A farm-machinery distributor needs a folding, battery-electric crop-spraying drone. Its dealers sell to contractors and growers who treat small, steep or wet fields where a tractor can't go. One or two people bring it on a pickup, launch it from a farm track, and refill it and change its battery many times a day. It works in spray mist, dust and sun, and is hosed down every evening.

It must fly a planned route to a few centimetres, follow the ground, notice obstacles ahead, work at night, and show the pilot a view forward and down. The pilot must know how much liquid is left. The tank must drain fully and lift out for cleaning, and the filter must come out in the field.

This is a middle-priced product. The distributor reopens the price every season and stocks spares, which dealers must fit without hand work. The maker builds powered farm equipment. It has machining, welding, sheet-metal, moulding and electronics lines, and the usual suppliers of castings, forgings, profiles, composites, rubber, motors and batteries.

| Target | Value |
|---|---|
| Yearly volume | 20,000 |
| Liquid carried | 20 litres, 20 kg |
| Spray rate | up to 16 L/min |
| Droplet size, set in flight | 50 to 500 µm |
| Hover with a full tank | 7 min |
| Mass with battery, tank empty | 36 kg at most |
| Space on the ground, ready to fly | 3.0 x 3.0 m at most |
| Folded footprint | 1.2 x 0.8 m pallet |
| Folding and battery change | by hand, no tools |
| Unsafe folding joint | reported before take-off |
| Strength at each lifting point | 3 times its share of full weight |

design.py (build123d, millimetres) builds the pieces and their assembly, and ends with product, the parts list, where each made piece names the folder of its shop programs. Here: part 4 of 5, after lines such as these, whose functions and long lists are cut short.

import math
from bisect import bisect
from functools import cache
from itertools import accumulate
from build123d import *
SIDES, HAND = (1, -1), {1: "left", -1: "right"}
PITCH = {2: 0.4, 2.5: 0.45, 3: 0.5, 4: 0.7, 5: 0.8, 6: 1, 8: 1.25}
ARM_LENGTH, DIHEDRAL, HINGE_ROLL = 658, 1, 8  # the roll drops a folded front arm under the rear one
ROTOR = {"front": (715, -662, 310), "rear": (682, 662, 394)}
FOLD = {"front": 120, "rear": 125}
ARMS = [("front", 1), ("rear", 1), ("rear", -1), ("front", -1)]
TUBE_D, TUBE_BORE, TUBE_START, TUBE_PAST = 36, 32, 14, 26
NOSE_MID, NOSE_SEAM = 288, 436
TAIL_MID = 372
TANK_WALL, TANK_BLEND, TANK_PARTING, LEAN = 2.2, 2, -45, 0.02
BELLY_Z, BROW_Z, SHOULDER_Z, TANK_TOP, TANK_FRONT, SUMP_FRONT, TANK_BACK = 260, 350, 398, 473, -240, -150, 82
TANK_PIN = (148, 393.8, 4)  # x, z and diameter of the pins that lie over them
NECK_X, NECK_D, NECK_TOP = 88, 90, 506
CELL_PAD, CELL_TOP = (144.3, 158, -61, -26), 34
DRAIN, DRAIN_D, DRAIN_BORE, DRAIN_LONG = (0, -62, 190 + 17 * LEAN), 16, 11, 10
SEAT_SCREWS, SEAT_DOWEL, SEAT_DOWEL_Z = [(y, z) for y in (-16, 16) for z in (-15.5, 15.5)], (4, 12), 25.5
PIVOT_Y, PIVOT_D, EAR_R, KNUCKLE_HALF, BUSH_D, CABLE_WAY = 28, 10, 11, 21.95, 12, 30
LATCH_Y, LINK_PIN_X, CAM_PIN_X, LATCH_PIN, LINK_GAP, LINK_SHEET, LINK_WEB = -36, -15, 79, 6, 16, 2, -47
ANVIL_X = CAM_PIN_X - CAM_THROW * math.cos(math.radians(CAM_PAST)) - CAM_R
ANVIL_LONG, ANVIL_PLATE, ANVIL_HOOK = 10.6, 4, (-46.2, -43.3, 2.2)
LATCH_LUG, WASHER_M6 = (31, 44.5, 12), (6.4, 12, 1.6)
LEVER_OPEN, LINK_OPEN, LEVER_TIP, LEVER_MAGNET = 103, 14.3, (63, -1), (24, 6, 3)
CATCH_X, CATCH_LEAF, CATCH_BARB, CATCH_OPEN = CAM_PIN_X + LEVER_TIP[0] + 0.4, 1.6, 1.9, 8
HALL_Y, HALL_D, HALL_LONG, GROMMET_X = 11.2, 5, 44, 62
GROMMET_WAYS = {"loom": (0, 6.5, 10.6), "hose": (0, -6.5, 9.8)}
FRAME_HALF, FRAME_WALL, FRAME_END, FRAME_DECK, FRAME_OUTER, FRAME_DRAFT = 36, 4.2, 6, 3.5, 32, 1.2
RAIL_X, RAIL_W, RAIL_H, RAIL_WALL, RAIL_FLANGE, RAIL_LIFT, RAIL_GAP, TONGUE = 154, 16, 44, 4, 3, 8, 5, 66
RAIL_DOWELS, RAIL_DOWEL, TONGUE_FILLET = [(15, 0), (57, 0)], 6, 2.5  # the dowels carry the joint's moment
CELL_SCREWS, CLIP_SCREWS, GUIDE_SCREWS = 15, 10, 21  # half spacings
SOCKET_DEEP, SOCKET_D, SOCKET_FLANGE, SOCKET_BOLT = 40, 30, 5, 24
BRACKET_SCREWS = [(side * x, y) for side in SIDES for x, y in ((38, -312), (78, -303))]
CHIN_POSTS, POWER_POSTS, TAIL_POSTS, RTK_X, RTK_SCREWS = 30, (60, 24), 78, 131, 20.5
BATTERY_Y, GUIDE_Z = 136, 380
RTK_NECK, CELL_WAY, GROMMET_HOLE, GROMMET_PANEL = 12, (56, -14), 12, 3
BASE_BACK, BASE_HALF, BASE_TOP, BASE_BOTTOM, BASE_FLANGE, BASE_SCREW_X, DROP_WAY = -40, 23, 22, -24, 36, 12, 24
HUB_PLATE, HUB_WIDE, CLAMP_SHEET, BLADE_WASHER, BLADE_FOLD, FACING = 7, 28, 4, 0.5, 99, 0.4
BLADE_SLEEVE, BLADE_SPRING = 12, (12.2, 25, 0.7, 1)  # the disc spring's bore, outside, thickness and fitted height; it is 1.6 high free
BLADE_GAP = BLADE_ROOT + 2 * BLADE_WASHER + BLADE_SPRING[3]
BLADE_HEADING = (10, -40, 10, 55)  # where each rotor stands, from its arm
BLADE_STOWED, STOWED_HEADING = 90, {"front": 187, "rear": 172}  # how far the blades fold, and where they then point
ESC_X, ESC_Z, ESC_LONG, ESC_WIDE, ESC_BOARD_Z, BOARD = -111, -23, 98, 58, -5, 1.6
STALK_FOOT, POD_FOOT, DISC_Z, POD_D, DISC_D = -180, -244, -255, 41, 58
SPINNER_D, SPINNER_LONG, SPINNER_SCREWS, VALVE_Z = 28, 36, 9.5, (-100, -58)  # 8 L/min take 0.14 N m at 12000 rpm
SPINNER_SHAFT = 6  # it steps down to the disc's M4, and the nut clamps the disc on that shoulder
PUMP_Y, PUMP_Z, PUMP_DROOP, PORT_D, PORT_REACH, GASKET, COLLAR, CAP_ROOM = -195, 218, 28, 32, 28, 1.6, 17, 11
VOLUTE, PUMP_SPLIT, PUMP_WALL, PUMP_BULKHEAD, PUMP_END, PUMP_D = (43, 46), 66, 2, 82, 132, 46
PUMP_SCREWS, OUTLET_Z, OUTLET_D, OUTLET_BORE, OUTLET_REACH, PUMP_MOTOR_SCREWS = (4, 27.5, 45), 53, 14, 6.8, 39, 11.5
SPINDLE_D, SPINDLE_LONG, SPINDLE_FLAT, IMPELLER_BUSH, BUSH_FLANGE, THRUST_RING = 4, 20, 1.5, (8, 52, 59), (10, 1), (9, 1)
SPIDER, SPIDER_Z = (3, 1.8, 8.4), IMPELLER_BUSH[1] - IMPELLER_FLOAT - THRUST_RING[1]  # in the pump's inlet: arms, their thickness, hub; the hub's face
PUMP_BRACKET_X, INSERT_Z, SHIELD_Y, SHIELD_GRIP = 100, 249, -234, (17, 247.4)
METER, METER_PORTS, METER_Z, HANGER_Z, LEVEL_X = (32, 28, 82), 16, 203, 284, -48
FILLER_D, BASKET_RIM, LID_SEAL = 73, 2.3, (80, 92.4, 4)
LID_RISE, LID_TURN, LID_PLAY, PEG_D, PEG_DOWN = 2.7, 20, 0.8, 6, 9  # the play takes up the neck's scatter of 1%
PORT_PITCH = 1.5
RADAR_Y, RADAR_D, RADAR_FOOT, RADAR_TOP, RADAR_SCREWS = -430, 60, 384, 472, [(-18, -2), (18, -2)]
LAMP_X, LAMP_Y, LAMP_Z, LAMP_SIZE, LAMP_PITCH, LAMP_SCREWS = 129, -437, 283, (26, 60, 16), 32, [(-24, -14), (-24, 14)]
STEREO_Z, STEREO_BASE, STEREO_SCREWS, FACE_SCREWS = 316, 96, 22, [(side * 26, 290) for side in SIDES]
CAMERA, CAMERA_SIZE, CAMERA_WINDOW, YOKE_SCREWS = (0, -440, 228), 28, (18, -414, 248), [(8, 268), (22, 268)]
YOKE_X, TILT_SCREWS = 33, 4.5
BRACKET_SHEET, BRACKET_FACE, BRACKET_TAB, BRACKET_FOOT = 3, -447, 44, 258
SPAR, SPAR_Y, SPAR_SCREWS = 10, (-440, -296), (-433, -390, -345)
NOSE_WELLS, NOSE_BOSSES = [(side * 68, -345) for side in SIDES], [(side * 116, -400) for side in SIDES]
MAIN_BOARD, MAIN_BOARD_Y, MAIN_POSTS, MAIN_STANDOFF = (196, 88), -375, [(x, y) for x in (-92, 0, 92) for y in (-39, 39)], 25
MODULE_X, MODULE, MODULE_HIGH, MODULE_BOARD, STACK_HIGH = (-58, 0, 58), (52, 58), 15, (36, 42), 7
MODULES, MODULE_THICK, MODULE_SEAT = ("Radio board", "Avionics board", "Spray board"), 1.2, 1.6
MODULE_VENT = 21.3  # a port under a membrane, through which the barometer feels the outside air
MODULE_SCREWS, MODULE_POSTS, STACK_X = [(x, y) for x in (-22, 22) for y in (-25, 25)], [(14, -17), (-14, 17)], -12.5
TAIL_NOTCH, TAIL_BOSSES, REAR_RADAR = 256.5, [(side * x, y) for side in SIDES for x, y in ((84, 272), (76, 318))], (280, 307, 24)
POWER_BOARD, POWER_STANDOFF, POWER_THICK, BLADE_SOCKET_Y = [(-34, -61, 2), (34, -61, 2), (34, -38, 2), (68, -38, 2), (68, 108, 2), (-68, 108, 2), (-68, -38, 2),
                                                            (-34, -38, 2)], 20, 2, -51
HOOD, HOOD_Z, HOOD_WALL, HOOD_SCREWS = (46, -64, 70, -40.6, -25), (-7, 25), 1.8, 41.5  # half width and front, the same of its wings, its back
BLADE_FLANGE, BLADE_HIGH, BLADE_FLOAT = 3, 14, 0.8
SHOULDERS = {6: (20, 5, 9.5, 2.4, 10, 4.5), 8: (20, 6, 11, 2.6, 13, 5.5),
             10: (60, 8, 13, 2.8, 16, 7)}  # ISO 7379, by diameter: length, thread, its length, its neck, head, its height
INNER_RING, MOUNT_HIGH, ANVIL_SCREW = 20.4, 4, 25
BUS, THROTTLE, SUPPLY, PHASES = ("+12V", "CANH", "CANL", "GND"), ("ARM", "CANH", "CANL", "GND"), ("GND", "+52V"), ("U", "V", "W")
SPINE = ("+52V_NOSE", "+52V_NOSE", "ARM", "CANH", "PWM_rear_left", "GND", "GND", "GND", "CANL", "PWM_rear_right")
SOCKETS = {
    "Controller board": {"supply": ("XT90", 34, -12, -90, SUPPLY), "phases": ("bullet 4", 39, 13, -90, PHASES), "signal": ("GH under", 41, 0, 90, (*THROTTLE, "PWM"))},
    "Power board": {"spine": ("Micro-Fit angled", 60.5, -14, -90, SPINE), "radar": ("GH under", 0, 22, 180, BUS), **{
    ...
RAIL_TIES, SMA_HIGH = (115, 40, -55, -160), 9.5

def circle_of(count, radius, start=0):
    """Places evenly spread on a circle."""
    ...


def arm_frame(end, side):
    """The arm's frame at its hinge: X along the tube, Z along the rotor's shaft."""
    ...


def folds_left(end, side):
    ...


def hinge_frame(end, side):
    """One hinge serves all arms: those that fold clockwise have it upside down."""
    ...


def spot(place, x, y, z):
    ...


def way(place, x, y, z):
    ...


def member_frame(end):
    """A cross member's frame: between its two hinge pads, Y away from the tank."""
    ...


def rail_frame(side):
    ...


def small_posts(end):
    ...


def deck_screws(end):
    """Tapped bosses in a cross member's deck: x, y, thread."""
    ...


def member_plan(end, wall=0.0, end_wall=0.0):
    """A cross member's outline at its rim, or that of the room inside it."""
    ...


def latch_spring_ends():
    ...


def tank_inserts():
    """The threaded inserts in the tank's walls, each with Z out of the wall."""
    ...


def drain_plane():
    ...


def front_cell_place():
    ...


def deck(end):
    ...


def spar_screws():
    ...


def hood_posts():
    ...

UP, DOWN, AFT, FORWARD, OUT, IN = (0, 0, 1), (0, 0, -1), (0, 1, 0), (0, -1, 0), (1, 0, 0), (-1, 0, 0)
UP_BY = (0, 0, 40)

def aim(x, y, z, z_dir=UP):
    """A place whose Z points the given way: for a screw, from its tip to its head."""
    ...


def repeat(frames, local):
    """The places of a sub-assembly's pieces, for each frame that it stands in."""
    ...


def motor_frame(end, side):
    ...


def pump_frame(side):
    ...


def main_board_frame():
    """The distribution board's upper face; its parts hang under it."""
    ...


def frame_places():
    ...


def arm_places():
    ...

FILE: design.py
def spray_places():
    tee, pumps, inserts = aim(0, PUMP_Y, PUMP_Z, FORWARD), [pump_frame(side) for side in SIDES], [plane.location for plane in tank_inserts()]
    ports, lid = [aim(0, PUMP_Y, PUMP_Z, AFT), *pumps, tee], [Pos(0, 0, LID_RISE)]
    at = {"Tank": [Pos()], "Flow meter": [Pos()], "Pump shield": [Pos()], "Tank insert": inserts, "Sump tee": [tee], "Strainer": [tee],
          "Filter cap": [tee * Pos(0, 0, PORT_REACH + GASKET)],
          "Port collar": [port * Pos(0, 0, PORT_REACH + (GASKET - COLLAR) / 2) for port in ports[:3]],
          "Port seal": [port * Pos(0, 0, PORT_REACH + GASKET / 2 - 1) for port in ports], "Outlet stub": ports[:1],
          "Pump bracket": [aim(side * PUMP_BRACKET_X, PUMP_Y, PUMP_Z, OUT) for side in SIDES], "Level sensor": [Pos(LEVEL_X, SUMP_FRONT, INSERT_Z)],
          "Tank screw": [insert * Pos(0, 0, 3.5 if k < 2 else 3) for k, insert in enumerate(inserts)],
          "Shield screw": [aim(side * PUMP_BRACKET_X, SHIELD_Y, PUMP_Z, FORWARD) for side in SIDES]}
    at |= repeat([Pos(NECK_X, TANK_PARTING, NECK_TOP)], {"Filler basket": [], "Lid seal": [Pos(0, 0, LID_RISE - LID_SEAL[2])], "Tank lid": lid, "Vent plug": lid})
    at |= repeat([drain_plane().location], {"Drain stub": [], "Drain cap": [], "Drain seal": [Pos(0, 0, DRAIN_LONG + GASKET / 2 - 1)]})
    at["Tank pin"] = [aim(side * TANK_PIN[0], CELL_PAD[2], TANK_PIN[1], FORWARD) * Rot(0, 0, 90 - 90 * side) for side in SIDES]
    motor = [Pos(0, 0, PUMP_BULKHEAD)]
    at |= repeat(pumps, {
        "Pump body": [], "Pump wall": [], "Impeller": [], "Impeller magnet": [], "Drive magnet": [], "Pump housing": [], "Pump motor": motor, "Pump rotor": motor,
        "Pump cap": [Pos(0, 0, PUMP_END)], "Impeller spindle": [], "Impeller bush": [], "Thrust ring": [Pos(), Pos(0, 0, SPIDER_Z - IMPELLER_BUSH[2])],
        "Pump seal": [Pos(0, 0, PUMP_SPLIT - 0.575)], "Hose nut": [aim(0, OUTLET_REACH + 1, OUTLET_Z, AFT)],
        "Pump screw": [Pos(x, y, PUMP_SPLIT + PUMP_WALL + 3.5) for x, y in circle_of(*PUMP_SCREWS)],
        "Pump motor screw": [aim(side * PUMP_MOTOR_SCREWS, 0, PUMP_BULKHEAD - 2.5, DOWN) for side in SIDES]})
    at |= repeat([rail_frame(side) * Rot(0, 0, 90 - 90 * side) for side in SIDES], {"Cell screw": [aim(RAIL_W / 2 + 3, k * CELL_SCREWS, 8, OUT) for k in SIDES]})
    at["Cell screw"] += [front_cell_place() * Pos(2 * k * CELL_SCREWS, 0, 3) for k in SIDES]
    return at | {"Left load cell": [rail_frame(1)], "Right load cell": [rail_frame(-1)], "Front load cell": [front_cell_place()]}


def nose_places():
    top, back, board = deck("front") + BRACKET_SHEET, BRACKET_FACE + BRACKET_SHEET, main_board_frame()
    at = repeat([Pos()], {
        "Nose bracket": [], "Nose top": [], "Nose bottom": [], "Front cover": [], "Camera yoke": [], "Left membrane": [], "Right membrane": [],
        "Bracket screw": [Pos(x, y, top) for x, y in BRACKET_SCREWS[1::2]], "Nose spar": [Pos(x, 0, top) for x, _ in BRACKET_SCREWS[::2]],
        "Spar bolt": [Pos(x, y, top + SPAR) for x, y in BRACKET_SCREWS[::2]], "Spar screw": [Pos(x, y, top + SPAR) for x, y in spar_screws()],
        "Cable grommet": [Pos(0, RADAR_Y, top), member_frame("front") * Pos(*CELL_WAY, FRAME_HALF - FRAME_DECK + GROMMET_PANEL)],
        "Radar pedestal": [Pos(0, RADAR_Y, top)], "Front radar": [Pos(0, RADAR_Y, RADAR_FOOT)],
        "Radar screw": [aim(x, RADAR_Y + y, deck("front"), DOWN) for x, y in RADAR_SCREWS],
        "Stereo camera": [aim(0, BRACKET_FACE, STEREO_Z, FORWARD)], "Stereo screw": [aim(side * STEREO_SCREWS, back, STEREO_Z, AFT) for side in SIDES],
        "Tilt motor": [Pos(CAMERA)], "Pilot camera": [Pos(CAMERA)], "Tilt screw": [Pos(CAMERA) * aim(YOKE_X + 2, k * TILT_SCREWS, k * TILT_SCREWS, OUT) for k in SIDES],
        "Yoke screw": [aim(x, back + 2, z, AFT) for x, z in YOKE_SCREWS],
        "Cover screw": [*(Pos(x, y, top + 2) for x, y in NOSE_WELLS), *(aim(x, BRACKET_FACE - 2, z, FORWARD) for x, z in FACE_SCREWS)],
        "Nose screw": [aim(x, y, NOSE_MID - 2, DOWN) for x, y in NOSE_BOSSES],
        "Chin screw": [member_frame("front") * aim(x, y, -FRAME_HALF - 2, DOWN) for x, y in small_posts("front")]})
    at |= repeat([aim(side * LAMP_X, LAMP_Y, LAMP_Z, FORWARD) * Rot(0, 0, 90 - 90 * side) for side in SIDES], {
        "Twin lamp": [], "Lamp lens": [Pos(0, k * LAMP_PITCH / 2, LAMP_SIZE[2] - 5) for k in SIDES], "Lamp screw": [aim(x, y, 0, DOWN) for x, y in LAMP_SCREWS]})
    at |= repeat([board], {"Distribution board": [aim(0, 0, 0, DOWN)], "Long standoff": [aim(x, y, MAIN_STANDOFF, DOWN) for x, y in MAIN_POSTS],
                           "Board screw": [aim(x, y, -BOARD, DOWN) for x, y in MAIN_POSTS]})
    modules = [board * Pos(x, 0, 0) for x in MODULE_X]
    at |= {name: [module * Pos(0, 0, STACK_HIGH)] for name, module in zip(MODULES, modules)}
    return at | repeat(modules, {
        "Module gasket": [], "Module case": [Pos(0, 0, MODULE_SEAT)], "Stack socket": [Pos(STACK_X, 0, 0)], "Stack plug": [Pos(STACK_X, 0, STACK_HIGH / 2)],
        "Module vent": [Pos(MODULE_VENT, 0, MODULE_SEAT + MODULE_HIGH)],
        "Module screw": [aim(x, y, -BOARD, DOWN) for x, y in MODULE_SCREWS], "Module board screw": [aim(x, y, STACK_HIGH, DOWN) for x, y in MODULE_POSTS]})


def tail_places():
    rear, (y, top, pitch), board = member_frame("rear"), REAR_RADAR, -FRAME_HALF - POWER_STANDOFF
    at = repeat([Pos()], {"Tail top": [], "Tail bottom": [], "Rear radar": [Pos(0, y, top)], "Rear radar screw": [Pos(side * pitch, y, top + 4.6) for side in SIDES],
                          "Tail screw": [aim(*boss, TAIL_MID - 2, DOWN) for boss in TAIL_BOSSES], "Battery": [Pos(0, BATTERY_Y, 0)]})
    at |= repeat([rear], {"Power board": [Pos(0, 0, board - POWER_THICK)], "Battery socket": [Pos(0, BLADE_SOCKET_Y, board)],
                          "Short standoff": [aim(*post, -FRAME_HALF, DOWN) for post in small_posts("rear")],
                          "Power screw": [aim(*post, board - POWER_THICK, DOWN) for post in small_posts("rear") if post not in hood_posts()],
                          "Socket hood": [Pos(0, 0, board)], "Hood screw": [aim(*post, board + HOOD_Z[0], DOWN) for post in hood_posts()],
                          "Flange screw": [Pos(side * HOOD_SCREWS, BLADE_SOCKET_Y, board + HOOD_Z[1] + BLADE_FLANGE) for side in SIDES],
                          "Hood seal": [Pos(0, member_plan("rear")[0][1], -FRAME_HALF) * Rot(-DIHEDRAL, 0, 0) * aim(0, 0, 4.5, FORWARD)],
                          "Deck screw": [Pos(px, py, FRAME_HALF + 2) for px, py, _ in deck_screws("rear")[:2]]})
    at |= repeat([rear * Pos(side * RTK_X, 0, FRAME_HALF) * Rot(0, 0, side * math.degrees(math.atan(0.75))) for side in SIDES],
                 {"RTK antenna": [], "Antenna screw": [Pos(0, k * RTK_SCREWS, 3) for k in SIDES]})
    guides = [Plane((side * (RAIL_X - RAIL_W / 2), BATTERY_Y, GUIDE_Z), x_dir=(0, -side, 0), z_dir=(-side, 0, 0)).location for side in SIDES]
    return at | repeat(guides, {"Battery guide": [], "Guide screw": [Pos(k * GUIDE_SCREWS, 0, 3) for k in SIDES]})


def mount_places(side):
    """Cable tie mounts by name: what each is stuck to, and its place, with X along the bundle"""
    def on_wall(end, x, up, wall, along=UP):
        rim = Pos(x, member_plan(end, FRAME_WALL)[wall > 0][1], -FRAME_HALF) * Rot(wall * FRAME_DRAFT, 0, 0)
        return f"{end.title()} member-1", member_frame(end) * rim * Plane((0, 0, up), x_dir=along, z_dir=(0, -wall, 0)).location

    def under_socket(end, x, y, along):
        return f"{end.title()} {HAND[side]} socket-1", member_frame(end) * Plane((x, y, -FRAME_HALF - SOCKET_FLANGE), x_dir=along, z_dir=DOWN).location

    def on_base(end):
        return f"Motor base-{ARMS.index((end, side)) + 1}", motor_frame(end, side) * Plane((-3, BASE_HALF, -8), x_dir=(-1, 0, -1), z_dir=AFT).location

    return {"leg": under_socket("front", -side * 116, -41, (side, 0, 0)), "chin": under_socket("front", -side * 97, 4, AFT), "nose": on_wall("front", -side * 66, 14, 1),
            "throat": on_wall("front", -side * 16, 14, -1),
            "hip": under_socket("rear", side * 116, -30, (side, 0, 0)), "bay": on_wall("rear", side * 40, 30, -1, (side, 0, 1)),
            "tail": on_wall("rear", side * 13, 14, 1), **{end: on_base(end) for end in ROTOR}}


@cache
def places():
    return frame_places() | arm_places() | spray_places() | nose_places() | tail_places() | {"Tie mount": [place for side in SIDES for _,
            place in mount_places(side).values()]}


def copies(name, k=0, of=1):
    """The names of a piece's copies, or the k-th of so many equal shares of them."""
    each = len(places()[name]) // of
    return [f"{name}-{k * each + n + 1}" for n in range(each)]


def place_of(copy):
    name, number = copy.rsplit("-", 1)
    return places()[name][int(number) - 1]


def xyz(vector):
    return [round(v, 5) + 0 for v in vector]


def arm_name(k):
    return f"{ARMS[k][0]} {HAND[ARMS[k][1]]}"


def tube_of(k):
    return f"{HAND[ARMS[k][1]].title()} tube-{k % 2 + 1}"


def mount_of(name, side):
    return copies("Tie mount", side < 0, 2)[list(mount_places(side)).index(name)]


def blades_of(k):
    return copies("CCW blade" if k % 2 else "CW blade", k // 2, 2)


# ---------------------------------------------------------------- bill of pieces

SCREWS = {"Rail screw": ("ISO7380", 5, 10), "Clip screw": ("ISO7380", 4, 8), "Socket screw": ("ISO4762", 5, 16), "Leg bolt": ("ISO4762", 5, 40),
          "Foot bolt": ("ISO4762", 4, 35),
          "Seat screw": ("ISO4762", 6, 20), "Root screw": ("ISO7380", 5, 10), "Base screw": ("ISO7380", 5, 8), "Motor screw": ("ISO4762", 5, 10),
          "Stalk screw": ("ISO4762", 4, 8),
          "Guard screw": ("ISO7380", 3, 6), "Fan screw": ("ISO7380", 3, 10), "Hub screw": ("ISO4762", 4, 30), "Controller screw": ("ISO7380", 3, 16),
          "Strap screw": ("TAPPING", 3.5, 13),
          "Spinner screw": ("ISO7380", 3, 6), "Tank screw": ("ISO7380", 4, 8), "Shield screw": ("TAPPING", 2.9, 9.5), "Pump screw": ("TAPPING", 2.9, 13),
          "Pump motor screw": ("ISO7380", 3, 8),
          "Cell screw": ("ISO7380", 4, 8), "Bracket screw": ("ISO7380", 5, 10), "Radar screw": ("ISO4762", 4, 55), "Stereo screw": ("ISO7380", 3, 8),
          "Tilt screw": ("ISO4762", 2, 6),
          "Yoke screw": ("ISO7380", 3, 6), "Cover screw": ("ISO7380", 3, 6), "Nose screw": ("TAPPING", 2.9, 9.5), "Chin screw": ("ISO7380", 3, 8),
          "Lamp screw": ("TAPPING", 2.9, 9.5),
          "Board screw": ("ISO7380", 3, 6), "Module screw": ("ISO7380", 3, 8), "Module board screw": ("ISO4762", 2.5, 5), "Rear radar screw": ("ISO7380", 4, 12),
          "Tail screw": ("TAPPING", 2.9, 9.5), "Power screw": ("ISO7380", 3, 6), "Deck screw": ("ISO7380", 3, 8), "Antenna screw": ("ISO7380", 3, 10),
          "Guide screw": ("ISO7380", 4, 8), "Pod screw": ("ISO4762", 2.5, 8), "Spar bolt": ("ISO7380", 5, 20), "Spar screw": ("ISO7380", 3, 16),
          "Hood screw": ("ISO7380", 3, 12), "Flange screw": ("TAPPING", 3.5, 13)}
LOCK_NUTS = {"Leg nut": ("ISO10511", 5), "Foot nut": ("ISO10511", 4), "Seat nut": ("ISO10511", 6), "Pivot nut": ("ISO10511", 8), "Latch nut": ("ISO10511", 5),
             "Disc nut": ("ISO10511", 4), "Blade nut": ("ISO10511", 6)}


def thread(male, d, pitch, start, end):
    return {"male": male, "d": d, "pitch": pitch, "from": xyz(start), "to": xyz(end)}


def along_z(male, d, pitch, z0, z1, spots=((0, 0),)):
    return [thread(male, d, pitch, (x, y, z0), (x, y, z1)) for x, y in spots]


def made_pieces():
    black, grey = "#1c1d20", "#76808b"
    lists = {
        ("aluminium A380", f"{black} paint"): "Front member, Rear member, Front left socket, Front right socket, Rear left socket, Rear right socket, Hinge seat, Arm root, "
                                              "Stator carrier, Rotor bell, Blade hub, Controller case, Module case, Atomizer pod, Pod floor, Pump housing",
        ("alloy steel 42CrMo4", "blackened steel"): "Latch lever, Latch anvil",
        ("aluminium 6061-T6", "black anodised aluminium"): "Left rail, Right rail, Motor base, Blade clamp, Nose spar",
        ("aluminium 6061-T6", f"{black} paint"): "Skid",
        ("aluminium 6061-T6", "aluminium"): "Bearing spacer",
        ("aluminium 5052-H32", "black anodised aluminium"): "Nose bracket, Camera yoke",
        ("stainless steel 304", f"{black} paint"): "Latch link",
        ("stainless steel 316", "stainless steel"): "Feed pipe",
        ("stainless steel 420", "stainless steel"): "Motor shaft",
        ("PA6-GF30", f"{black} plastic"): "Foot, Motor fan, CW blade, CCW blade, Left guard, Right guard, Controller tray, Controller strap, Stalk, "
                                          "Pump cap, Pump bracket, Battery guide",
        ("PA6-GF30 V0", f"{black} plastic"): "Socket hood",
        ("PA6", f"{black} plastic"): "Latch catch",
        ("PA6-GF30", f"{grey} plastic"): "Radar pedestal, Atomizer disc",
        ("PP-GF30", f"{black} plastic"): "Sump tee, Port collar, Filter cap, Pump body, Hose nut, Pump wall, Impeller, Pump shield",
        ("PC-ABS", f"{grey} plastic"): "Nose top, Nose bottom, Front cover, Tail top, Tail bottom",
        ("PC", "clear"): "Controller lens",
        ("HDPE", "#c3cbd4 plastic"): "Tank",
        ("PP", "#30343a plastic"): "Tank lid, Filler basket",
        ("TPU", "black rubber"): "Front clip, Rear clip",
        ("rubber EPDM", "black rubber"): "Tube grommet, Hinge sleeve",
        ("foam", "black rubber"): "Lid seal",
        ("silicone", "grey rubber"): "Thermal pad, Module gasket, Controller gasket, Plug seal",
        ("FR4", "green"): "Controller board, Power board, Distribution board, " + ", ".join(MODULES)}
    return {name: {"folder": name.lower().replace(" ", "_"), "material": material, "finish": finish} for (material, finish), names in lists.items()
            for name in names.split(", ")}


def bought_pieces():
    def unit(name, material, finish, grams, threads=None, **more):
        return {"bought": name, "material": material, "finish": finish, "grams": grams, **({"threads": threads} if threads else {}), **more}

    def stainless(name):
        return {"bought": name, "material": "stainless steel 316", "finish": "stainless steel"}

    def shoulder(d, grams, length=None):
        usual, size, reach, relief = SHOULDERS[d][:4]
        return unit(f"stainless shoulder screw {d} x {length or usual}, M{size}, ISO 7379, A4-80", "stainless steel 316", "stainless steel", grams,
                    along_z(True, size, PITCH[size], -relief, -reach))

    def standoff(length, grams):
        return unit(f"brass spacer with stud, M3 x {length}", "brass", "brass", grams, [*along_z(True, 3, 0.5, 0, -6), *along_z(False, 3, 0.5, length, length - 6)])

    def pair(x, y):
        return [(side * x, side * y) for side in SIDES]

    black, grey = "#1c1d20 plastic", "#76808b plastic"
    lift = "frameless outrunner motor 80 x 40, 24N28P, 59 rpm/V, 52 V, 4600 W peak"
    spinner = f"sealed brushless motor 28 x 36 with driver, IP67, 52 V 190 W, 12000 rpm, shaft {SPINNER_SHAFT} stepped to M4"
    pump, gimbal = "brushless motor 36 x 45 with driver, 52 V 100 W, 9000 rpm", "FPV camera on a one-axis gimbal motor with encoder, 12 V 4 W"
    lamp, stack, coupling = "twin LED spotlight with driver, 12 V 5 W", "board-to-board connector 2 x 10, 1.27 pitch, 7 high", "magnetic face coupling 30, 6 poles, 0.2 N m"
    tube = unit("carbon fibre tube 36 x 2 x 670, cut and drilled, ends and holes sealed with epoxy", "carbon fibre", black, 222)
    pieces = {name: stainless(f"TAPPING {size}x{length} A4" if standard == "TAPPING" else f"{standard} M{size}x{length} A4-80 with locking patch")
              for name, (standard, size, length) in SCREWS.items()}
    pieces |= {name: stainless(f"{standard} M{size} stainless") for name, (standard, size) in LOCK_NUTS.items()}
    return pieces | {
        "Left tube": tube, "Right tube": tube, "Pivot screw": shoulder(PIVOT_D, 51), "Latch pin": shoulder(LATCH_PIN, 8.2), "Blade pin": shoulder(8, 15.1),
        "Anvil screw": shoulder(LATCH_PIN, 9.3, ANVIL_SCREW), "Pivot washer": stainless("ISO7089 M8"), "Base washer": stainless("ISO7089 M5"),
        **dict.fromkeys(("Lug washer", "Nut washer"), stainless("ISO7089 M6")),
        "Seat dowel": stainless(f"ISO2338 {SEAT_DOWEL[0]}x{SEAT_DOWEL[1]}"), "Rail dowel": stainless(f"ISO2338 {RAIL_DOWEL}x{RAIL_W}"),
        "Latch spring": unit("stack of 12 stainless disc springs DIN 2093 A 12.5 x 6.2 x 0.7, in six nested pairs, 10.2 free, 1200 N", "stainless spring steel 301", "stainless steel", 6.1),
        "Blade spring": unit("stainless disc spring DIN 2093 C 25 x 12.2 x 0.7, 1.6 free, 550 N", "stainless spring steel 301", "stainless steel", 2.1, flexible=True),
        "Blade sleeve": unit(f"stainless spacer sleeve 8.05 x {BLADE_SLEEVE} x {BLADE_GAP:g}, ground", "stainless steel 420", "stainless steel", 4.8),
        "Shaft seal": unit(f"V-ring V-{SPINNER_SHAFT}A", "rubber FKM", "black rubber", 0.2), "Tank pin": unit("stainless ball detent pin 4 x 35 with ring", "stainless steel 316", "stainless steel", 7),
        "Drain stub": unit("spin-weld tank fitting M16 x 1.5", "HDPE", "#c3cbd4 plastic", 1.4, along_z(True, DRAIN_D, PORT_PITCH, DRAIN_LONG, 2)),
        "Drain cap": unit("screw cap M16 x 1.5", "PP", black, 2, along_z(False, DRAIN_D, PORT_PITCH, 3, DRAIN_LONG + GASKET)),
        "Drain seal": unit("flat seal 11 x 15.5 x 2", "rubber EPDM", "black rubber", 0.2),
        **dict.fromkeys(("Left membrane", "Right membrane"), unit("self-adhesive vent membrane on a polyester backing 27 x 66, IP67", "PET", black, 0.5, flexible=True)),
        "Module vent": unit("self-adhesive vent membrane on a polyester backing 7, IP67", "PET", "white plastic", 0.02),
        "Hood seal": unit("self-adhesive closed-cell EPDM foam strip 7 x 3, 140 long", "foam", "black rubber", 0.4),
        "Strap liner": unit("self-adhesive rubber pad 12 x 12 x 2", "rubber EPDM", "black rubber", 0.35),
        "Pivot bush": unit("flanged composite bush 10 x 12 x 12, flange 18", "mild steel strip with sintered bronze and PTFE lining", "tin-plated steel", 4.17),
        "Tie mount": unit("self-adhesive cable tie mount 12.5 x 12.5", "PA6", black, 0.3),
        "Cable grommet": unit("rubber grommet for a 12 mm hole, 12 x 8, 3 mm panel", "rubber EPDM", "black rubber", 1.03, flexible=True),
        "Lock magnet": {"bought": "MAGNET 6x3"}, "Hall sensor": unit("potted Hall switch 5 x 45 with lead, 12 V, on at 5 mT, off at 3 mT", "PA6", black, 1.5),
        "Outer ring": {"bought": "BEARING 6002"}, "Inner ring": {"bought": "BEARING 6002"},
        "Blade washer": unit("PTFE-faced stainless thrust washer 12.2 x 30 x 0.5", "stainless steel with PTFE lining", "dark grey", 1.6),
        "Circlip": unit("shaft circlip DIN 471 15 x 1, groove 14.3 x 1.1", "spring steel", "blackened spring steel", 0.72, flexible=True),
        "Wave washer": unit("wave spring washer 15 x 22 x 0.25, for 15 mm shaft, 35 N", "spring steel", "bright steel", 0.39, flexible=True),
        "Stator core": unit(lift, "electrical steel", "steel", 710), "Stator winding": unit(lift, "copper", "copper", 380),
        "Magnet ring": unit(lift, "steel and NdFeB", "#1c1d20 paint", 290),
        "Spinner motor": unit(spinner, "steel", "steel", 85, along_z(False, 3, 0.5, 0, 5, pair(0, SPINNER_SCREWS))),
        "Spinner rotor": unit(spinner, "stainless steel", "steel", 20, along_z(True, 4, 0.7, DISC_Z - POD_FOOT - 5, DISC_Z - POD_FOOT + 1)),
        "Solenoid valve": unit("in-line solenoid valve, normally closed, 5 mm bore, push-in fittings 10 and 6, 52 V 4 W", "stainless steel 316", black, 55),
        "Aerial": unit("2.4 and 5.8 GHz dipole aerial with flange and SMA socket", "ABS", black, 38),
        "Tank insert": {"bought": "INSERT M4x6"}, "Strainer": unit("strainer 24.6 x 70, 50 mesh", "stainless steel 316", "stainless steel", 12),
        "Port seal": unit("flat seal 26 x 31.5 x 2", "rubber EPDM", "black rubber", 0.6), "Pump seal": {"bought": "ORING 41x1.5", "material": "rubber FKM"},
        "Vent plug": unit("push-in breather valve 8", "rubber EPDM", "black rubber", 1.2),
        "Impeller spindle": unit(f"ground alumina pump spindle {SPINDLE_D} x {SPINDLE_LONG} with a flat at each end", "ceramic", "white plastic", 0.9),
        "Thrust ring": unit("lapped alumina thrust ring 4 x 9 x 1 with flat", "ceramic", "white plastic", 0.2),
        "Impeller bush": unit("flanged carbon-graphite bush 4 x 8 x 7, flange 10 x 1", "graphite", "dark grey", 0.5),
        "Pump motor": unit(pump, "steel", "steel", 170, along_z(False, 3, 0.5, 0, 6.5, pair(PUMP_MOTOR_SCREWS, 0))), "Pump rotor": unit(pump, "steel", "steel", 48),
        "Impeller magnet": unit(coupling, "ferrite", "dark grey", 13), "Drive magnet": unit(coupling, "steel", "steel", 34),
        "Outlet stub": unit("spin-weld tank fitting M32 x 1.5", "HDPE", "#c3cbd4 plastic", 6, along_z(True, PORT_D, PORT_PITCH, PORT_REACH + GASKET, PORT_REACH + 14)),
        "Flow meter": unit("two-channel electromagnetic flow meter with union nuts, 12 V 1 W, 24 L/min", "PP", black, 320),
        "Level sensor": unit("capacitive level sensor, 12 V", "ABS", black, 6),
        **dict.fromkeys(("Left load cell", "Right load cell"), unit("load cell 20 kg with angle foot, clevis and amplifier, 12 V", "aluminium", "black anodised aluminium", 70)),
        "Front load cell": unit("load cell 20 kg with flat foot and amplifier, 12 V", "aluminium", "black anodised aluminium", 35),
        "Front radar": unit("phased-array obstacle radar, 12 V 10 W", "PC-ABS", grey, 380, along_z(False, 4, 0.7, 0, 9, RADAR_SCREWS)),
        "Rear radar": unit("phased-array terrain radar, 12 V 6 W", "PC-ABS", "#30343a plastic", 230, along_z(False, 4, 0.7, 0, -9, pair(REAR_RADAR[2], 0))),
        "Stereo camera": unit("binocular vision module, 12 V 3 W", "aluminium", black, 75, along_z(False, 3, 0.5, 0, 7, pair(STEREO_SCREWS, 0))),
        "Tilt motor": unit(gimbal, "aluminium", black, 20, [thread(False, 2, 0.4, (YOKE_X, y, z), (YOKE_X - 4.5, y, z)) for y, z in pair(TILT_SCREWS, TILT_SCREWS)]),
        "Pilot camera": unit(gimbal, "aluminium", black, 40), "Twin lamp": unit(lamp, "aluminium", black, 55), "Lamp lens": unit(lamp, "PC", "white plastic", 1),
        "RTK antenna": unit("RTK GNSS helix antenna with receiver and flange, 12 V 1 W", "ASA", grey, 45), "Long standoff": standoff(MAIN_STANDOFF, 5.5),
        "Short standoff": standoff(POWER_STANDOFF, 4.45),
        "Stack socket": unit(stack, "PA6", black, 0.5), "Stack plug": unit(stack, "PA6", black, 0.5),
        "Battery socket": unit("six-blade battery connector with flange, 60 V 250 A, 400 A for 10 s", "PA6-GF30", black, 75),
        "Battery": unit("lithium flight battery 14S, 52.2 V 15.5 Ah, with switch, protection board, fuse, thermistor and floating contacts", "PC-ABS", "#30343a plastic", 6600)}


# ---------------------------------------------------------------- mechanism

def named(names, k=0, of=1):
    return [copy for name in names.split(", ") for copy in copies(name, k, of)]

def bodies():
    out = {"frame": copies("Front member"), "camera": copies("Pilot camera"), "lid": named("Tank lid, Vent plug, Lid seal")}
    for k, (end, side) in enumerate(ARMS):
        name = arm_name(k)
        tip = named("Stalk, Atomizer pod, Feed pipe, Solenoid valve, Pod floor, Spinner motor, Spinner screw, Pod screw" if end == "rear" else "Aerial", k // 2, 2)
        out[f"{name} arm"] = [tube_of(k), mount_of(end, side), *tip, *named("Arm root, Pivot bush, Lug washer, Latch spring, Latch catch, Hall sensor, Root screw, Tube grommet, "
                                                       "Motor base, Base washer, Base screw, Stator carrier, Stator core, Stator winding, Outer ring, "
                                                       "Bearing spacer, Motor screw, Stalk screw, Left guard, Right guard, Guard screw, Controller case, Controller tray, Controller board, "
                                                       "Controller strap, Strap liner, Thermal pad, Controller gasket, Plug seal, Controller lens, Controller screw, Strap screw", k, 4)]
        out[f"{name} link"], out[f"{name} lever"] = named("Latch link, Latch pin, Latch nut", k, 4), named("Latch lever, Lock magnet", k, 4)
        out[f"{name} anvil"] = named("Latch anvil, Anvil screw", k, 4)
        out[f"{name} rotor"] = named("Motor shaft, Rotor bell, Magnet ring, Inner ring, Circlip, Wave washer, Motor fan, Fan screw, Blade hub, Blade clamp, Hub screw, "
                                     "Blade pin, Blade nut, Nut washer, Blade washer, Blade sleeve, Blade spring", k, 4)
        out |= {f"{name} blade {n}": [blade] for n, blade in enumerate(blades_of(k), 1)}
    for k, side in enumerate(SIDES):
        out[f"{HAND[side]} disc"], out[f"{HAND[side]} pump"] = named("Spinner rotor, Shaft seal, Atomizer disc, Disc nut", k,
                2), named("Pump rotor, Drive magnet, Impeller magnet, Impeller, Impeller bush", k, 2)
    return out


def joins():
    def each(first, second, how):
        a, b = ([*pieces] if isinstance(pieces, list) else named(pieces) for pieces in (first, second))
        return [[copy, b[k * len(b) // len(a)], how] for k, copy in enumerate(a)]

    tubes, members = [tube_of(k) for k in range(4)], [f"{end.title()} member-1" for end, _ in ARMS]
    mounts = [copy for side in SIDES for copy, _ in mount_places(side).values()]
    pairs = [("Tie mount", mounts, "glue"), (tubes, "Arm root", "glue"), (tubes, "Motor base", "glue"), ("Tube grommet", tubes, "press"),
             ("Hinge sleeve", members, "press"), ("Pivot bush", "Arm root", "press"), ("Lock magnet", "Latch lever", "glue"),
             ("Latch catch", tubes, "glue"), ("Seat dowel", "Hinge seat", "press"), ("Rail dowel", members, "press"), ("Shaft seal", "Spinner rotor", "press"),
             ("Impeller bush", "Impeller", "press"), ("Drain stub", "Tank", "weld"), ("Tank pin", "Left load cell, Right load cell", "snap"),
             ("Left membrane, Right membrane", "Nose top", "glue"), ("Module vent", "Module case", "glue"), ("Hood seal", "Rear member", "glue"),
             ("Hall sensor", "Tube grommet", "press"), ("Outer ring", "Stator carrier", "press"), ("Motor shaft", "Rotor bell", "press"),
             ("Stator core", "Stator carrier", "glue"), ("Magnet ring", "Rotor bell", "glue"), ("Controller lens", "Controller case", "glue"),
             ("Feed pipe", "Pod floor", "glue"),
             ("Solenoid valve", "Feed pipe", "press"),  # the collet and O-ring of a push-in fitting
             ("Tank insert", "Tank", "press"),
             ("Strap liner", "Controller strap", "glue"), ("Cable grommet", "Nose bracket, Front member", "snap"), ("Lid seal", "Tank lid", "press"),
             ("Vent plug", "Tank lid", "press"),
             ("Impeller", "Impeller magnet", "overmould"), ("Outlet stub", "Tank", "weld"), ("Atomizer pod", "Stalk", "glue"),
             ("Drive magnet", "Pump rotor", "press"), ("Pump wall", "Impeller spindle", "overmould"),
             ("Pump cap", "Pump housing", "glue"), ("Thermal pad", "Controller case", "glue"), ("Stack socket", "Distribution board", "solder"),
             ("Stack plug", ", ".join(MODULES), "solder"), ("Battery socket", "Power board", "solder")]
    return [*(join for pair in pairs for join in each(*pair)), *(["Tank-1", cell, "rests"] for cell in named("Left load cell, Right load cell, Front load cell")),
            *(["Battery-1", guide, "snap"] for guide in copies("Battery guide"))]


def merged(moves):
    return {joint: value for move in moves for joint, value in move.items()}


def stowed(k):
    """The moves that fold an arm, in turn."""
    (end, side), name = ARMS[k], arm_name(k)
    rotor = (side * STOWED_HEADING[end] - 90 - BLADE_HEADING[k]) * (1 if k % 2 else -1) % 360
    return [{f"{name} rotor": rotor}, {f"{name} catch": CATCH_OPEN}, {f"{name} blade 1": BLADE_STOWED, f"{name} blade 2": -BLADE_STOWED, f"{name} lever": LEVER_OPEN},
            {f"{name} link": LINK_OPEN, f"{name} catch": 0}, {f"{name} arm": FOLD[end]}]


def mechanism():
    """Joints, their stops, springs and drives."""
    def hinge(name, on, place, axis=UP, **more):
        return {"name": name, "type": "hinge", "on": on, "moves": name, "at": xyz(place.position), "axis": xyz(way(place, *axis)), **more}

    def drive(joint, by, rated, peak, rpm):
        return {"joint": joint, "by": by, "rated": rated, "peak": peak, "speed": 6 * rpm, "brake": False}

    joints = [hinge("camera", "frame", Pos(CAMERA), OUT, range=[0, 90]),
              hinge("lid", "frame", place_of("Tank lid-1"), range=[0, LID_TURN], holds_by=["Lid seal-1", "Tank-1"])]
    stops, limbs, followers, springs = [], [], [], []
    drives = [drive("camera", ["Tilt motor-1", "Pilot camera-1"], 0.03, 0.06, 20)]
    for k, (end, side) in enumerate(ARMS):
        name, at, n = arm_name(k), hinge_frame(end, side), k + 1
        unlocked, slack = {f"{name} lever": LEVER_OPEN}, round(LATCH_LUG[0] + ANVIL_SCREW + ANVIL_LONG - ANVIL_X, 2)
        joints += [hinge(f"{name} link", "frame", at * Pos(LINK_PIN_X, LATCH_Y, 0), DOWN, range=[0, LINK_OPEN], after=unlocked, holds_by="hand"),
                   hinge(f"{name} lever", f"{name} link", at * Pos(CAM_PIN_X, LATCH_Y, 0), DOWN, range=[0, LEVER_OPEN], after={f"{name} catch": CATCH_OPEN},
                         holds_by=[f"Latch catch-{n}", f"Latch lever-{n}"]),
                   hinge(f"{name} arm", "frame", at * Pos(0, PIVOT_Y, 0), range=[0, FOLD[end]], after=merged([*(stowed(k ^ 1) if end == "rear" else []), *stowed(k)[:-1]]),
                         holds_by=[f"Latch lever-{n}", f"Latch anvil-{n}"]),
                   hinge(f"{name} anvil", f"{name} arm", at * Pos(LATCH_LUG[1], LATCH_Y, 0), OUT, type="slide", range=[-0.2, slack]),
                   hinge(f"{name} rotor", f"{name} arm", motor_frame(end, side), UP if k % 2 else DOWN)]
        joints += [hinge(f"{name} blade {b}", f"{name} rotor", place_of(blade), range=[-BLADE_FOLD, BLADE_FOLD], holds_by=[copies("Blade washer", k, 4)[b + 1], blade])
                   for b, blade in enumerate(blades_of(k), 1)]
        stops += [{"joint": f"{name} arm", "at": 0, "between": [f"Arm root-{n}", f"Hinge seat-{n}"]},
                  {"joint": f"{name} lever", "at": 0, "between": [f"Latch lever-{n}", tube_of(k)]},
                  {"joint": f"{name} anvil", "at": slack, "between": [f"Anvil screw-{n}", f"Arm root-{n}"]}]
        root = -TUBE_D / 2 - 2.5
        limbs.append({"name": f"{name} catch", "of": f"Latch catch-{n}", "box": [[CATCH_X - 5, -60, -8], [CATCH_X + 5, root, 8]],
                      "at": xyz(spot(at, CATCH_X + CATCH_LEAF / 2, root, 0)), "axis": xyz(way(at, *UP)), "range": [0, CATCH_OPEN]})
        followers.append({"joint": f"{name} anvil", "between": [f"Latch anvil-{n}", f"Latch lever-{n}"], "toward": 1})
        seat, tip = (xyz(spot(at, x, LATCH_Y, 0)) for x in latch_spring_ends())
        springs.append({"copy": f"Latch spring-{n}", "from": [f"{name} arm", seat], "to": [f"{name} anvil", tip]})
        drives.append(drive(f"{name} rotor", [f"Stator core-{n}", f"Magnet ring-{n}"], 7, 15, 3080))
    for k, side in enumerate(SIDES):
        joints += [hinge(f"{HAND[side]} disc", f"rear {HAND[side]} arm", place_of(f"Atomizer disc-{k + 1}")),
                   hinge(f"{HAND[side]} pump", "frame", pump_frame(side) * Pos(0, 0, PUMP_BULKHEAD))]
        drives += [drive(f"{HAND[side]} disc", named("Spinner motor, Spinner rotor", k, 2), 0.15, 0.25, 12000),
                   drive(f"{HAND[side]} pump", named("Pump motor, Pump rotor", k, 2), 0.1, 0.2, 9000)]
    return {"joints": joints, "stops": stops, "drives": drives, "limbs": limbs, "followers": followers, "springs": springs}


def show():
    def running(turns):
        return merged([*({joint: 360 * turns + rest for joint, rest in stowed(k)[0].items()} for k in range(4)),
                       {f"{hand} {part}": 720 * turns for hand in HAND.values() for part in ("disc", "pump")}])

    stages = [(1, range(4), 0.2), (2, range(4), 0.8), (3, range(4), 0.3), (4, (0, 3), 0.9), (4, (1, 2), 0.9)]
    return [{"move": running(4) | {"camera": 60}, "seconds": 3.5, "steady": True}, {"move": running(5) | {"camera": 0}, "seconds": 1},
            *({"move": merged(stowed(k)[stage] for k in arms), "seconds": seconds} for stage, arms, seconds in stages)]


# ---------------------------------------------------------------- order of assembly

def fit(pieces, travel=40, side=UP, k=0, of=1):
    """Steps that bring pieces in from one of their own sides; those that come the same way share a step."""
    steps = {}
    for copy in named(pieces, k, of) if isinstance(pieces, str) else pieces:
        steps.setdefault((copy.rsplit("-", 1)[0], *xyz(way(place_of(copy), *side))), []).append(copy)
    return [{"put": group, "from": key[1:], "travel": travel} for key, group in steps.items()]


def first(copy):
    return [{"put": [copy]}]


def aside(name, steps, place, *moves):
    """A sub-assembly that is built on the bench and then brought in; its moves are given from its seat outward."""
    path = [xyz(way(place, *move)) for move in moves]
    route = {"path": path} if len(path) > 1 else {"from": xyz(Vector(*path[0]).normalized()), "travel": round(Vector(*path[0]).length)}
    return [{"group": name, "steps": steps}, {"put": [f"@{name}"], **route}]


def arm_order(k):
    (end, side), name, n = ARMS[k], arm_name(k), k + 1
    tip, hinge = motor_frame(end, side), hinge_frame(end, side)

    def own(pieces, travel=40, side=UP):
        return fit(pieces, travel, side, k, 4)

    def half(pieces, travel=40, side=UP):
        return fit(pieces, travel, side, k // 2, 2)

    upper, lower = ([{"put": list(rings), "from": xyz(way(tip, *DOWN)), "travel": 60}] for rings in zip(copies("Outer ring", k, 4), copies("Inner ring", k, 4)))
    stator = [{"put": named("Stator core, Stator winding", k, 4), "from": xyz(way(tip, *UP)), "travel": 60}]
    bell = first(f"Rotor bell-{n}") + own("Motor shaft", 80) + own("Magnet ring", 70, DOWN) + own("Motor fan, Fan screw")
    motor = (first(f"Stator carrier-{n}") + upper + own("Bearing spacer", 60, DOWN) + lower + stator + own("Wave washer") + aside(f"{name} bell", bell, tip, (0, 0, 80))
             + own("Circlip", 20, DOWN))
    washers = copies("Blade washer", k, 4)
    propeller = (first(f"Blade hub-{n}") + own("Blade sleeve") + fit(washers[:2]) + fit(blades_of(k)) + fit(washers[2:])  # the blades are paired by their moment
                 + own("Blade spring, Blade clamp, Blade pin, Nut washer, Blade nut"))
    controller = first(f"Controller case-{n}") + own("Controller lens", 20, DOWN) + own("Thermal pad") + own("Controller board", 30,
            DOWN) + own("Plug seal, Controller gasket, Controller tray, Controller screw")
    root = first(f"Arm root-{n}") + own("Pivot bush") + own("Anvil screw", 70) + own("Lug washer, Latch spring") + own("Latch anvil", 30, OUT)
    loom = aside(f"{name} grommet", first(f"Tube grommet-{n}") + own("Hall sensor", 20), hinge, (-110, 0, 0))
    if end == "rear":
        head = (first(f"Pod floor-{k}") + [{"put": named("Spinner motor, Spinner rotor", k // 2, 2), "from": xyz(way(tip, *UP)), "travel": 40}]
                + half("Spinner screw, Feed pipe", 15))
        stalk = (first(f"Atomizer pod-{k}") + aside(f"{name} spinner", head, tip, (0, 0, -170)) + half("Pod screw", 20) + half("Shaft seal, Atomizer disc", 30, DOWN)
                 + half("Disc nut", 20) + half("Stalk, Solenoid valve", 110))
        hanging = aside(f"{name} atomizer", stalk, tip, (0, 0, -40)) + own("Stalk screw", 15) + loom
    else:
        hanging = loom + half("Aerial", 40, DOWN) + own("Stalk screw", 15)
    arm = (first(tube_of(k)) + own("Latch catch", 150, IN) + own("Motor base", 90, OUT)
           + aside(f"{name} motor", motor, tip, UP_BY) + own("Motor screw, Base washer, Base screw", 70) + aside(f"{name} controller", controller, tip, (0, 0, -40))
           + aside(f"{name} strap", first(f"Controller strap-{n}") + own("Strap liner", 30, DOWN), tip, UP_BY) + own("Strap screw") + hanging
           + aside(f"{name} root", root, hinge, (-80, 0, 0)) + own("Root screw"))
    return (aside(f"{name} seat", first(f"Hinge seat-{n}") + own("Seat dowel", 15), hinge, (40, 0, 0)) + own("Seat screw", 70) + own("Seat nut, Hinge sleeve", 8.5)
            + aside(f"{name} arm", arm, hinge, (60, 0, 0))
            + own("Pivot screw", 80) + own("Pivot washer, Pivot nut", 20) + aside(f"{name} lever", first(f"Latch lever-{n}") + own("Lock magnet", 10), hinge, UP_BY)
            + own("Latch link", 40, FORWARD) + own("Latch pin, Latch nut", 35),
            own("Left guard", 70, AFT) + own("Right guard", 70, FORWARD) + own("Guard screw") + aside(f"{name} propeller", propeller, tip, UP_BY) + own("Hub screw"))


def pump_order(k):
    def own(pieces, travel=40, side=UP):
        return fit(pieces, travel, side, k, 2)

    at, (rear, front) = pump_frame(SIDES[k]), copies("Thrust ring", k, 2)
    impeller = aside(f"impeller {k + 1}", first(f"Impeller magnet-{k + 1}") + own("Impeller, Impeller bush", 30, DOWN), at, (0, 0, -40))
    wall = first(f"Impeller spindle-{k + 1}") + fit([rear], 20) + own("Pump wall", 20) + impeller + fit([front], 20, DOWN)
    drive = (first(f"Pump housing-{k + 1}") + [{"put": named("Pump motor, Pump rotor", k, 2), "from": xyz(way(at, *UP)), "travel": 70}] + own("Pump motor screw")
             + own("Drive magnet", 20, DOWN))
    pump = (first(f"Pump body-{k + 1}") + own("Pump seal") + aside(f"pump wall {k + 1}", wall, at, UP_BY) + aside(f"pump drive {k + 1}", drive, at, UP_BY)
            + own("Pump screw", 80) + own("Hose nut") + own("Pump bracket", 60, (0, 0, SIDES[k])))
    return fit([f"Port collar-{k + 2}"]) + fit([f"Port seal-{k + 2}"]) + aside(f"pump {k + 1}", pump, at, UP_BY)


def order():
    here, arms = Pos(), [arm_order(k) for k in range(4)]
    frame = (first("Front member-1") + fit("Left rail, Right rail", 90, AFT) + [{"put": ["Rear member-1"], "from": xyz(way(rail_frame(1), *AFT)), "travel": 90}]
             + fit("Rail dowel, Rail screw")
             + fit("Front clip, Rear clip, Left load cell", 40, OUT) + fit("Right load cell", 40, IN) + fit("Clip screw", 9)
             + fit("Front load cell, Cell screw, Battery guide, Guide screw") + fit(["Cable grommet-2"]))
    gear = []
    for k, side in enumerate(SIDES):
        skid = (first(f"Skid-{k + 1}") + fit(f"Front {HAND[side]} socket, Rear {HAND[side]} socket", 60, DOWN) + fit("Leg bolt, Leg nut", 50, UP, k, 2)
                + fit("Foot", 50, FORWARD, k, 2)
                + fit("Foot bolt, Foot nut", 45, UP, k, 2))
        gear += aside(f"{HAND[side]} skid", skid, here, (0, 0, -60))
    power = aside("power board", first("Power board-1") + fit("Battery socket"), here, (0, 0, -60))
    stack = first("Distribution board-1") + fit("Stack socket, Module gasket")
    for k, name in enumerate(MODULES):
        board = aside(f"{name} with plug".lower(), first(f"{name}-1") + fit("Stack plug", 20, DOWN, k, 3), here, (0, 0, -30))
        stack += aside(f"module {k + 1}", first(f"Module case-{k + 1}") + board + fit("Module board screw, Module vent", 20, UP, k, 3), here, UP_BY)
    gimbal = first("Camera yoke-1") + [{"put": ["Tilt motor-1", "Pilot camera-1"], "from": IN, "travel": 60}] + fit("Tilt screw")
    nose = (first("Nose bracket-1") + fit(["Cable grommet-1"]) + fit("Nose spar, Spar screw, Radar pedestal, Front radar, Stereo camera") + fit("Radar screw, Stereo screw, Long standoff", 70)
            + aside("avionics", stack + fit("Module screw"), here, (0, 0, -80)) + fit("Board screw") + aside("gimbal", gimbal, here, (0, 0, -60)) + fit("Yoke screw"))
    lamps = [{"put": named("Twin lamp, Lamp lens", k, 2), "from": AFT, "travel": 40} for k in range(2)]
    pumps = first("Sump tee-1") + pump_order(0) + pump_order(1) + fit("Strainer", 80) + fit(["Port seal-4", "Filter cap-1"]) + fit(["Port collar-1", "Port seal-1"])
    tank = (first("Tank-1") + fit("Tank insert") + fit("Outlet stub", 30, DOWN) + fit("Drain stub, Drain seal, Drain cap", 20)
            + aside("pumps", pumps, here, (0, -60, 0)) + fit("Flow meter", 80, AFT)
            + fit("Level sensor", 9, FORWARD) + fit("Tank screw", 12)
            + fit("Pump shield", 40, FORWARD) + fit("Shield screw, Pump cap") + fit("Filler basket", 60)
            + [{"group": "lid", "steps": first("Tank lid-1") + fit("Vent plug") + fit("Lid seal", 40, DOWN)},
               {"put": ["@lid"], "from": UP, "travel": 40, "turn": {"at": [NECK_X, TANK_PARTING, NECK_TOP], "axis": UP, "angle": LID_TURN}}])
    return (frame + [step for hinged, _ in arms for step in hinged] + gear + fit("Socket screw, Tie mount, Hood seal", 20) + fit("Short standoff") + power
            + fit("Power screw") + fit("Socket hood", 50, DOWN) + fit("Hood screw, Flange screw, RTK antenna") + fit("Antenna screw", 80)
            + aside("nose", nose, here, (0, 0, 150)) + fit("Bracket screw, Spar bolt") + aside("tank", tank, here, (0, 0, 260)) + fit("Tank pin")
            + aside("tail", first("Tail bottom-1") + fit("Rear radar", 30, DOWN) + fit("Rear radar screw"), here, (0, 0, -80)) + fit("Tail top", 80)
            + fit("Deck screw, Tail screw", 80)
            + aside("brow", first("Nose top-1") + fit("Left membrane, Right membrane", 90, DOWN), here, (0, 0, 110))
            + fit("Nose bottom", 110, DOWN) + fit("Nose screw, Chin screw", 90)
            + aside("face", first("Front cover-1") + lamps + fit("Lamp screw"), here, (0, -80, 0)) + fit("Cover screw", 60)
            + [step for _, covered in arms for step in covered] + fit("Battery", 220))


# ---------------------------------------------------------------- wiring and hoses

def plug(board, name, n=1, **more):
    return {"board": f"{board} board-{n}", "ref": f"J{list(SOCKETS[f'{board} board']).index(name) + 1}", "keyed": "coloured label", **more}


def nets_at(board, name):
    return SOCKETS[f"{board} board"][name][4]


def lead(copy, at, out, by="lead", **more):
    """Where a cable or hose leaves a piece, given in that piece's frame."""
    return {"on": copy, "by": by, "at": xyz(spot(place_of(copy), *at)), "out": xyz(way(place_of(copy), *out)), **more}


def hold(place, at, along, **how):
    return {"at": xyz(spot(place, *at)), "along": xyz(way(place, *along)), **how}


def mount(name, side, d):
    """A tie round a bundle of that diameter, on one of the mounts."""
    copy = mount_of(name, side)
    return hold(place_of(copy), (0, 0, MOUNT_HIGH + d / 2), OUT, tie=copy)


def grommet(k, name):
    copy = f"Tube grommet-{k + 1}"
    return hold(place_of(copy), (*GROMMET_WAYS[name][:2], 2.5), UP, by=copy)


def led(place, *points):
    return [xyz(spot(place, *point)) for point in points]


def handed(side, *points):
    return [[side * x, y, z] for x, y, z in points]


def colour_of(net):
    return "red" if net[0] == "+" else {"GND": "black", "CANH": "yellow", "CANL": "green", "U": "yellow", "V": "blue"}.get(net, "white")


def wires(start, end, nets, gauge, amps, pin=1):
    return [[net, f"{start}.{pin + k}", f"{end}.{k + 1}", f"AWG{gauge} silicone {colour_of(net)}", amps if net[0] == "+" or net in ("GND", *PHASES) else 0.02] for k,
            net in enumerate(nets)]


def cable(start, end, nets, amps, pin=1):
    cores = [[net, str(pin + k), str(k + 1), colour_of(net), amps if net[0] == "+" or net == "GND" else 0.02] for k, net in enumerate(nets)]
    return {"kind": f"{len(nets)}x0.08 twisted flex cable", "d": 3 if len(nets) > 4 else 2.8, "from": start, "to": end, "cores": cores}


def arm_end(k):
    """What the front and rear looms share, from the hinge to the speed controller: ends, holds and runs."""
    tip, n = motor_frame(*ARMS[k]), k + 1
    ends = {"esc": plug("Controller", "supply", n), "throttle": plug("Controller", "signal", n), "hall": lead(f"Hall sensor-{n}", (0, 0, HALL_LONG), UP)}
    holds = {"grommet": grommet(k, "loom"), "fork": hold(tip, (-45, 8, 0), OUT), "base": mount(*ARMS[k], 10.6)}
    return ends, holds, [{"via": ["grommet", 555, "fork"], "cover": "braid"},
                         ["grommet", 92, *led(arm_frame(*ARMS[k]), (100, 0, 12), (128, -6 if folds_left(*ARMS[k]) else 6, 7)), "hall"],
                         ["fork", 165, *led(tip, (0, 7, 4), (28, 2, 4), (47, 16, 5), (28, 33, 4)), "base", 58, "esc"],
                         ["base", 86, *led(tip, (-14, 27, -27), (-24, 9, -29), (-42, 0, -27)), "throttle"]]


def through_hinge(k, z):
    return led(arm_frame(*ARMS[k]), (-45, 0, z), (-10, 0, z), (25, 0, z))


def throttle(k):
    """ARM, the CAN bus, and a pulse line of the arm's own that stands in for the bus."""
    return cable("signal", "throttle", (*THROTTLE, f"PWM_{ARMS[k][0]}_{HAND[ARMS[k][1]]}>PWM"), 0.02)


def arm_plug(k, toward, mates):
    """Half of the supply's plug pair under the front member, where a front arm parts from the frame."""
    side = ARMS[k][1]
    return {"by": "XT90", "at": [side * 68, -256, 248], "out": [toward * side, 0, 0], "row": AFT, "mates": mates}


def front_loom(k):
    """It is laid in the arm on the bench; its plugs pass the hinge's cable way."""
    side, (ends, holds, runs) = ARMS[k][1], arm_end(k)
    hand = HAND[side]
    ends |= {"supply": arm_plug(k, -1, f"{hand} rail loom.arm") | {"after": "@nose"},
             **{name: plug("Distribution", f"{hand} {name}", after="@nose") for name in ("signal", "lock")},
             "aerial": lead("Distribution board-1", (*SOCKETS["Distribution board"][f"{hand} aerial"][1:3], BOARD + SMA_HIGH), UP, "SMA", after="@nose"),
             "dipole": lead(f"Aerial-{k // 2 + 1}", (0, 0, BASE_BOTTOM), UP, "SMA")}
    holds |= {name: mount(name, side, d) | {"after": "@nose"} for name, d in (("nose", 5.4), ("throat", 10))}
    runs += [["supply", 50, "throat", 278, *handed(side, (32, -266, 306), (80, -270, 308)), *through_hinge(k, 4), "grommet"],
             ["nose", 226, *handed(side, (60, -305, 305), (85, -288, 296)), *through_hinge(k, -5), "grommet"],
             ["signal", 95, *handed(side, (65, -340, 268), (65, -328, 250)), "nose"], ["lock", 90, *handed(side, (76, -338, 268), (70, -327, 253)), "nose"],
             ["aerial", 100, *handed(side, (62, -338, 244)), "nose"], ["fork", 66, *led(motor_frame(*ARMS[k]), (-22, -6, 6)), "dipole"]]
    return {"name": f"{arm_name(k)} loom", "after": f"@{arm_name(k)} grommet", "ends": ends, "holds": holds, "runs": runs,
            "wires": wires("supply", "esc", SUPPLY, 10, 29) + wires("lock", "hall", nets_at("Distribution", f"{hand} lock"), 28, 0.01),
            "cables": [throttle(k), {"kind": "RG178 coax", "d": 1.8, "from": "aerial", "to": "dipole"}]}


def rail_loom(k):
    """A front arm's supply and a load cell's lead; the left one also feeds the nose."""
    side = ARMS[k][1]
    hand, rail = HAND[side], rail_frame(side)
    ends = {"supply": plug("Power", f"{hand} front supply"), "arm": arm_plug(k, 1, f"{arm_name(k)} loom.supply"), "cell": plug("Distribution", f"{hand} cell"),
            "gauge": lead(f"{hand.title()} load cell-1", (side * 9.8, 0, 1), DOWN)}
    holds = {f"rail {n}": hold(rail, (0, y, -RAIL_H / 2 - 5.8), FORWARD, tie=f"{hand.title()} rail-1") for n, y in enumerate(RAIL_TIES, 1)}
    holds |= {"hip": mount("hip", side, 13), "leg": mount("leg", side, 13), "chin": mount("chin", side, 5.3 + 2.3 * side)}
    runs = [{"via": ["supply", 126, *handed(side, (52, 240, 334), (80, 226, 331)), "hip"], "cover": "braid"},
            {"via": ["hip", 132, *handed(side, (146, 176, 332), (154, 140, 346)), "rail 1", 76, "rail 2", 96, "rail 3", 106, "rail 4", 110,
                     *handed(side, (153, -220, 270), (142, -243, 250)), "leg"], "cover": "braid"},
            ["leg", 30, "arm"], ["gauge", 80, *led(rail, (side * 11, -2, -22), (side * 7, -22, -37)), "rail 3"],
            ["leg", 65, *handed(side, (97, -262, 241)), "chin", 125, *handed(side, (80, -335, 250), (52, -360, 272)), "cell"]]
    strands, cables = wires("supply", "arm", SUPPLY, 10, 29), [cable("cell", "gauge", nets_at("Distribution", f"{hand} cell"), 0.03)]
    if side > 0:
        ends |= {"feed": plug("Power", "spine"), "spine": plug("Distribution", "spine")}
        runs += [["feed", 47, "hip"], ["chin", 110, [85, -322, 247], [52, -336, 258], "spine"]]
        strands += wires("feed", "spine", SPINE, 22, 4)
    else:
        ends |= {"front cell": plug("Distribution", "front cell"), "front gauge": lead("Front load cell-1", (23, 0, 9), OUT, "JST GH 3")}
        runs += [["front gauge", 170, [-55, -276, 331], [-52, -284, 285], [-66, -288, 250], [-88, -278, 246], "chin"],
                 ["chin", 120, [-84, -320, 246], [-52, -336, 260], "front cell"]]
        cables += [cable("front cell", "front gauge", nets_at("Distribution", "front cell"), 0.03)]
    return {"name": f"{hand} rail loom", "after": "@nose", "ends": ends, "holds": holds, "runs": runs, "wires": strands, "cables": cables}


def atomizer_plug(k, out, mates):
    """Half of the plug pair in a rear motor guard."""
    tip = motor_frame(*ARMS[k])
    return {"by": "Micro-Fit 2x2", "at": xyz(spot(tip, 36, 0, -37)), "out": xyz(way(tip, *out)), "row": xyz(way(tip, *OUT)), "body": f"{arm_name(k)} arm",
            "mates": f"{arm_name(k)} {mates}"}


def rear_loom(k):
    """It is laid in the arm on the bench; its plugs pass the hinge's cable way."""
    side, (ends, holds, runs) = ARMS[k][1], arm_end(k)
    hand, hinge = HAND[side], hinge_frame(*ARMS[k])
    ends |= {name: plug("Power", f"{hand} {name}", after="@power board") for name in ("rear supply", "signal", "spray", "lock")}
    ends["atomizer"] = atomizer_plug(k, AFT, "atomizer lead.plug")
    holds |= {name: mount(name, side, d) | {"after": "Short standoff-6"} for name, d in (("bay", 6), ("tail", 10))}
    runs += [["rear supply", 49, "tail", 295, *handed(side, (14, 232, 392), (45, 218, 404), (90, 203, 396)), *through_hinge(k, 7), "grommet"],
             ["bay", 265, *handed(side, (56, 205, 402), (74, 236, 396), (104, 216, 386)), *led(hinge, (-45, -9, 0), (-10, -8, 0)), "grommet"],
             *([name, length, "bay"] for name, length in (("signal", 47), ("spray", 48), ("lock", 58))),
             ["fork", 140, *led(motor_frame(*ARMS[k]), (0, 10, -6), (30, 8, -8), (42, 22, -16), (39, 27, -30)), "atomizer"]]
    strands = (wires("rear supply", "esc", SUPPLY, 10, 29) + wires("lock", "hall", nets_at("Power", f"{hand} lock"), 28, 0.01)
               + wires("spray", "atomizer", nets_at("Power", f"{hand} spray"), 22, 4.3))
    return {"name": f"{arm_name(k)} loom", "after": f"@{arm_name(k)} grommet", "ends": ends, "holds": holds, "runs": runs, "wires": strands, "cables": [throttle(k)]}
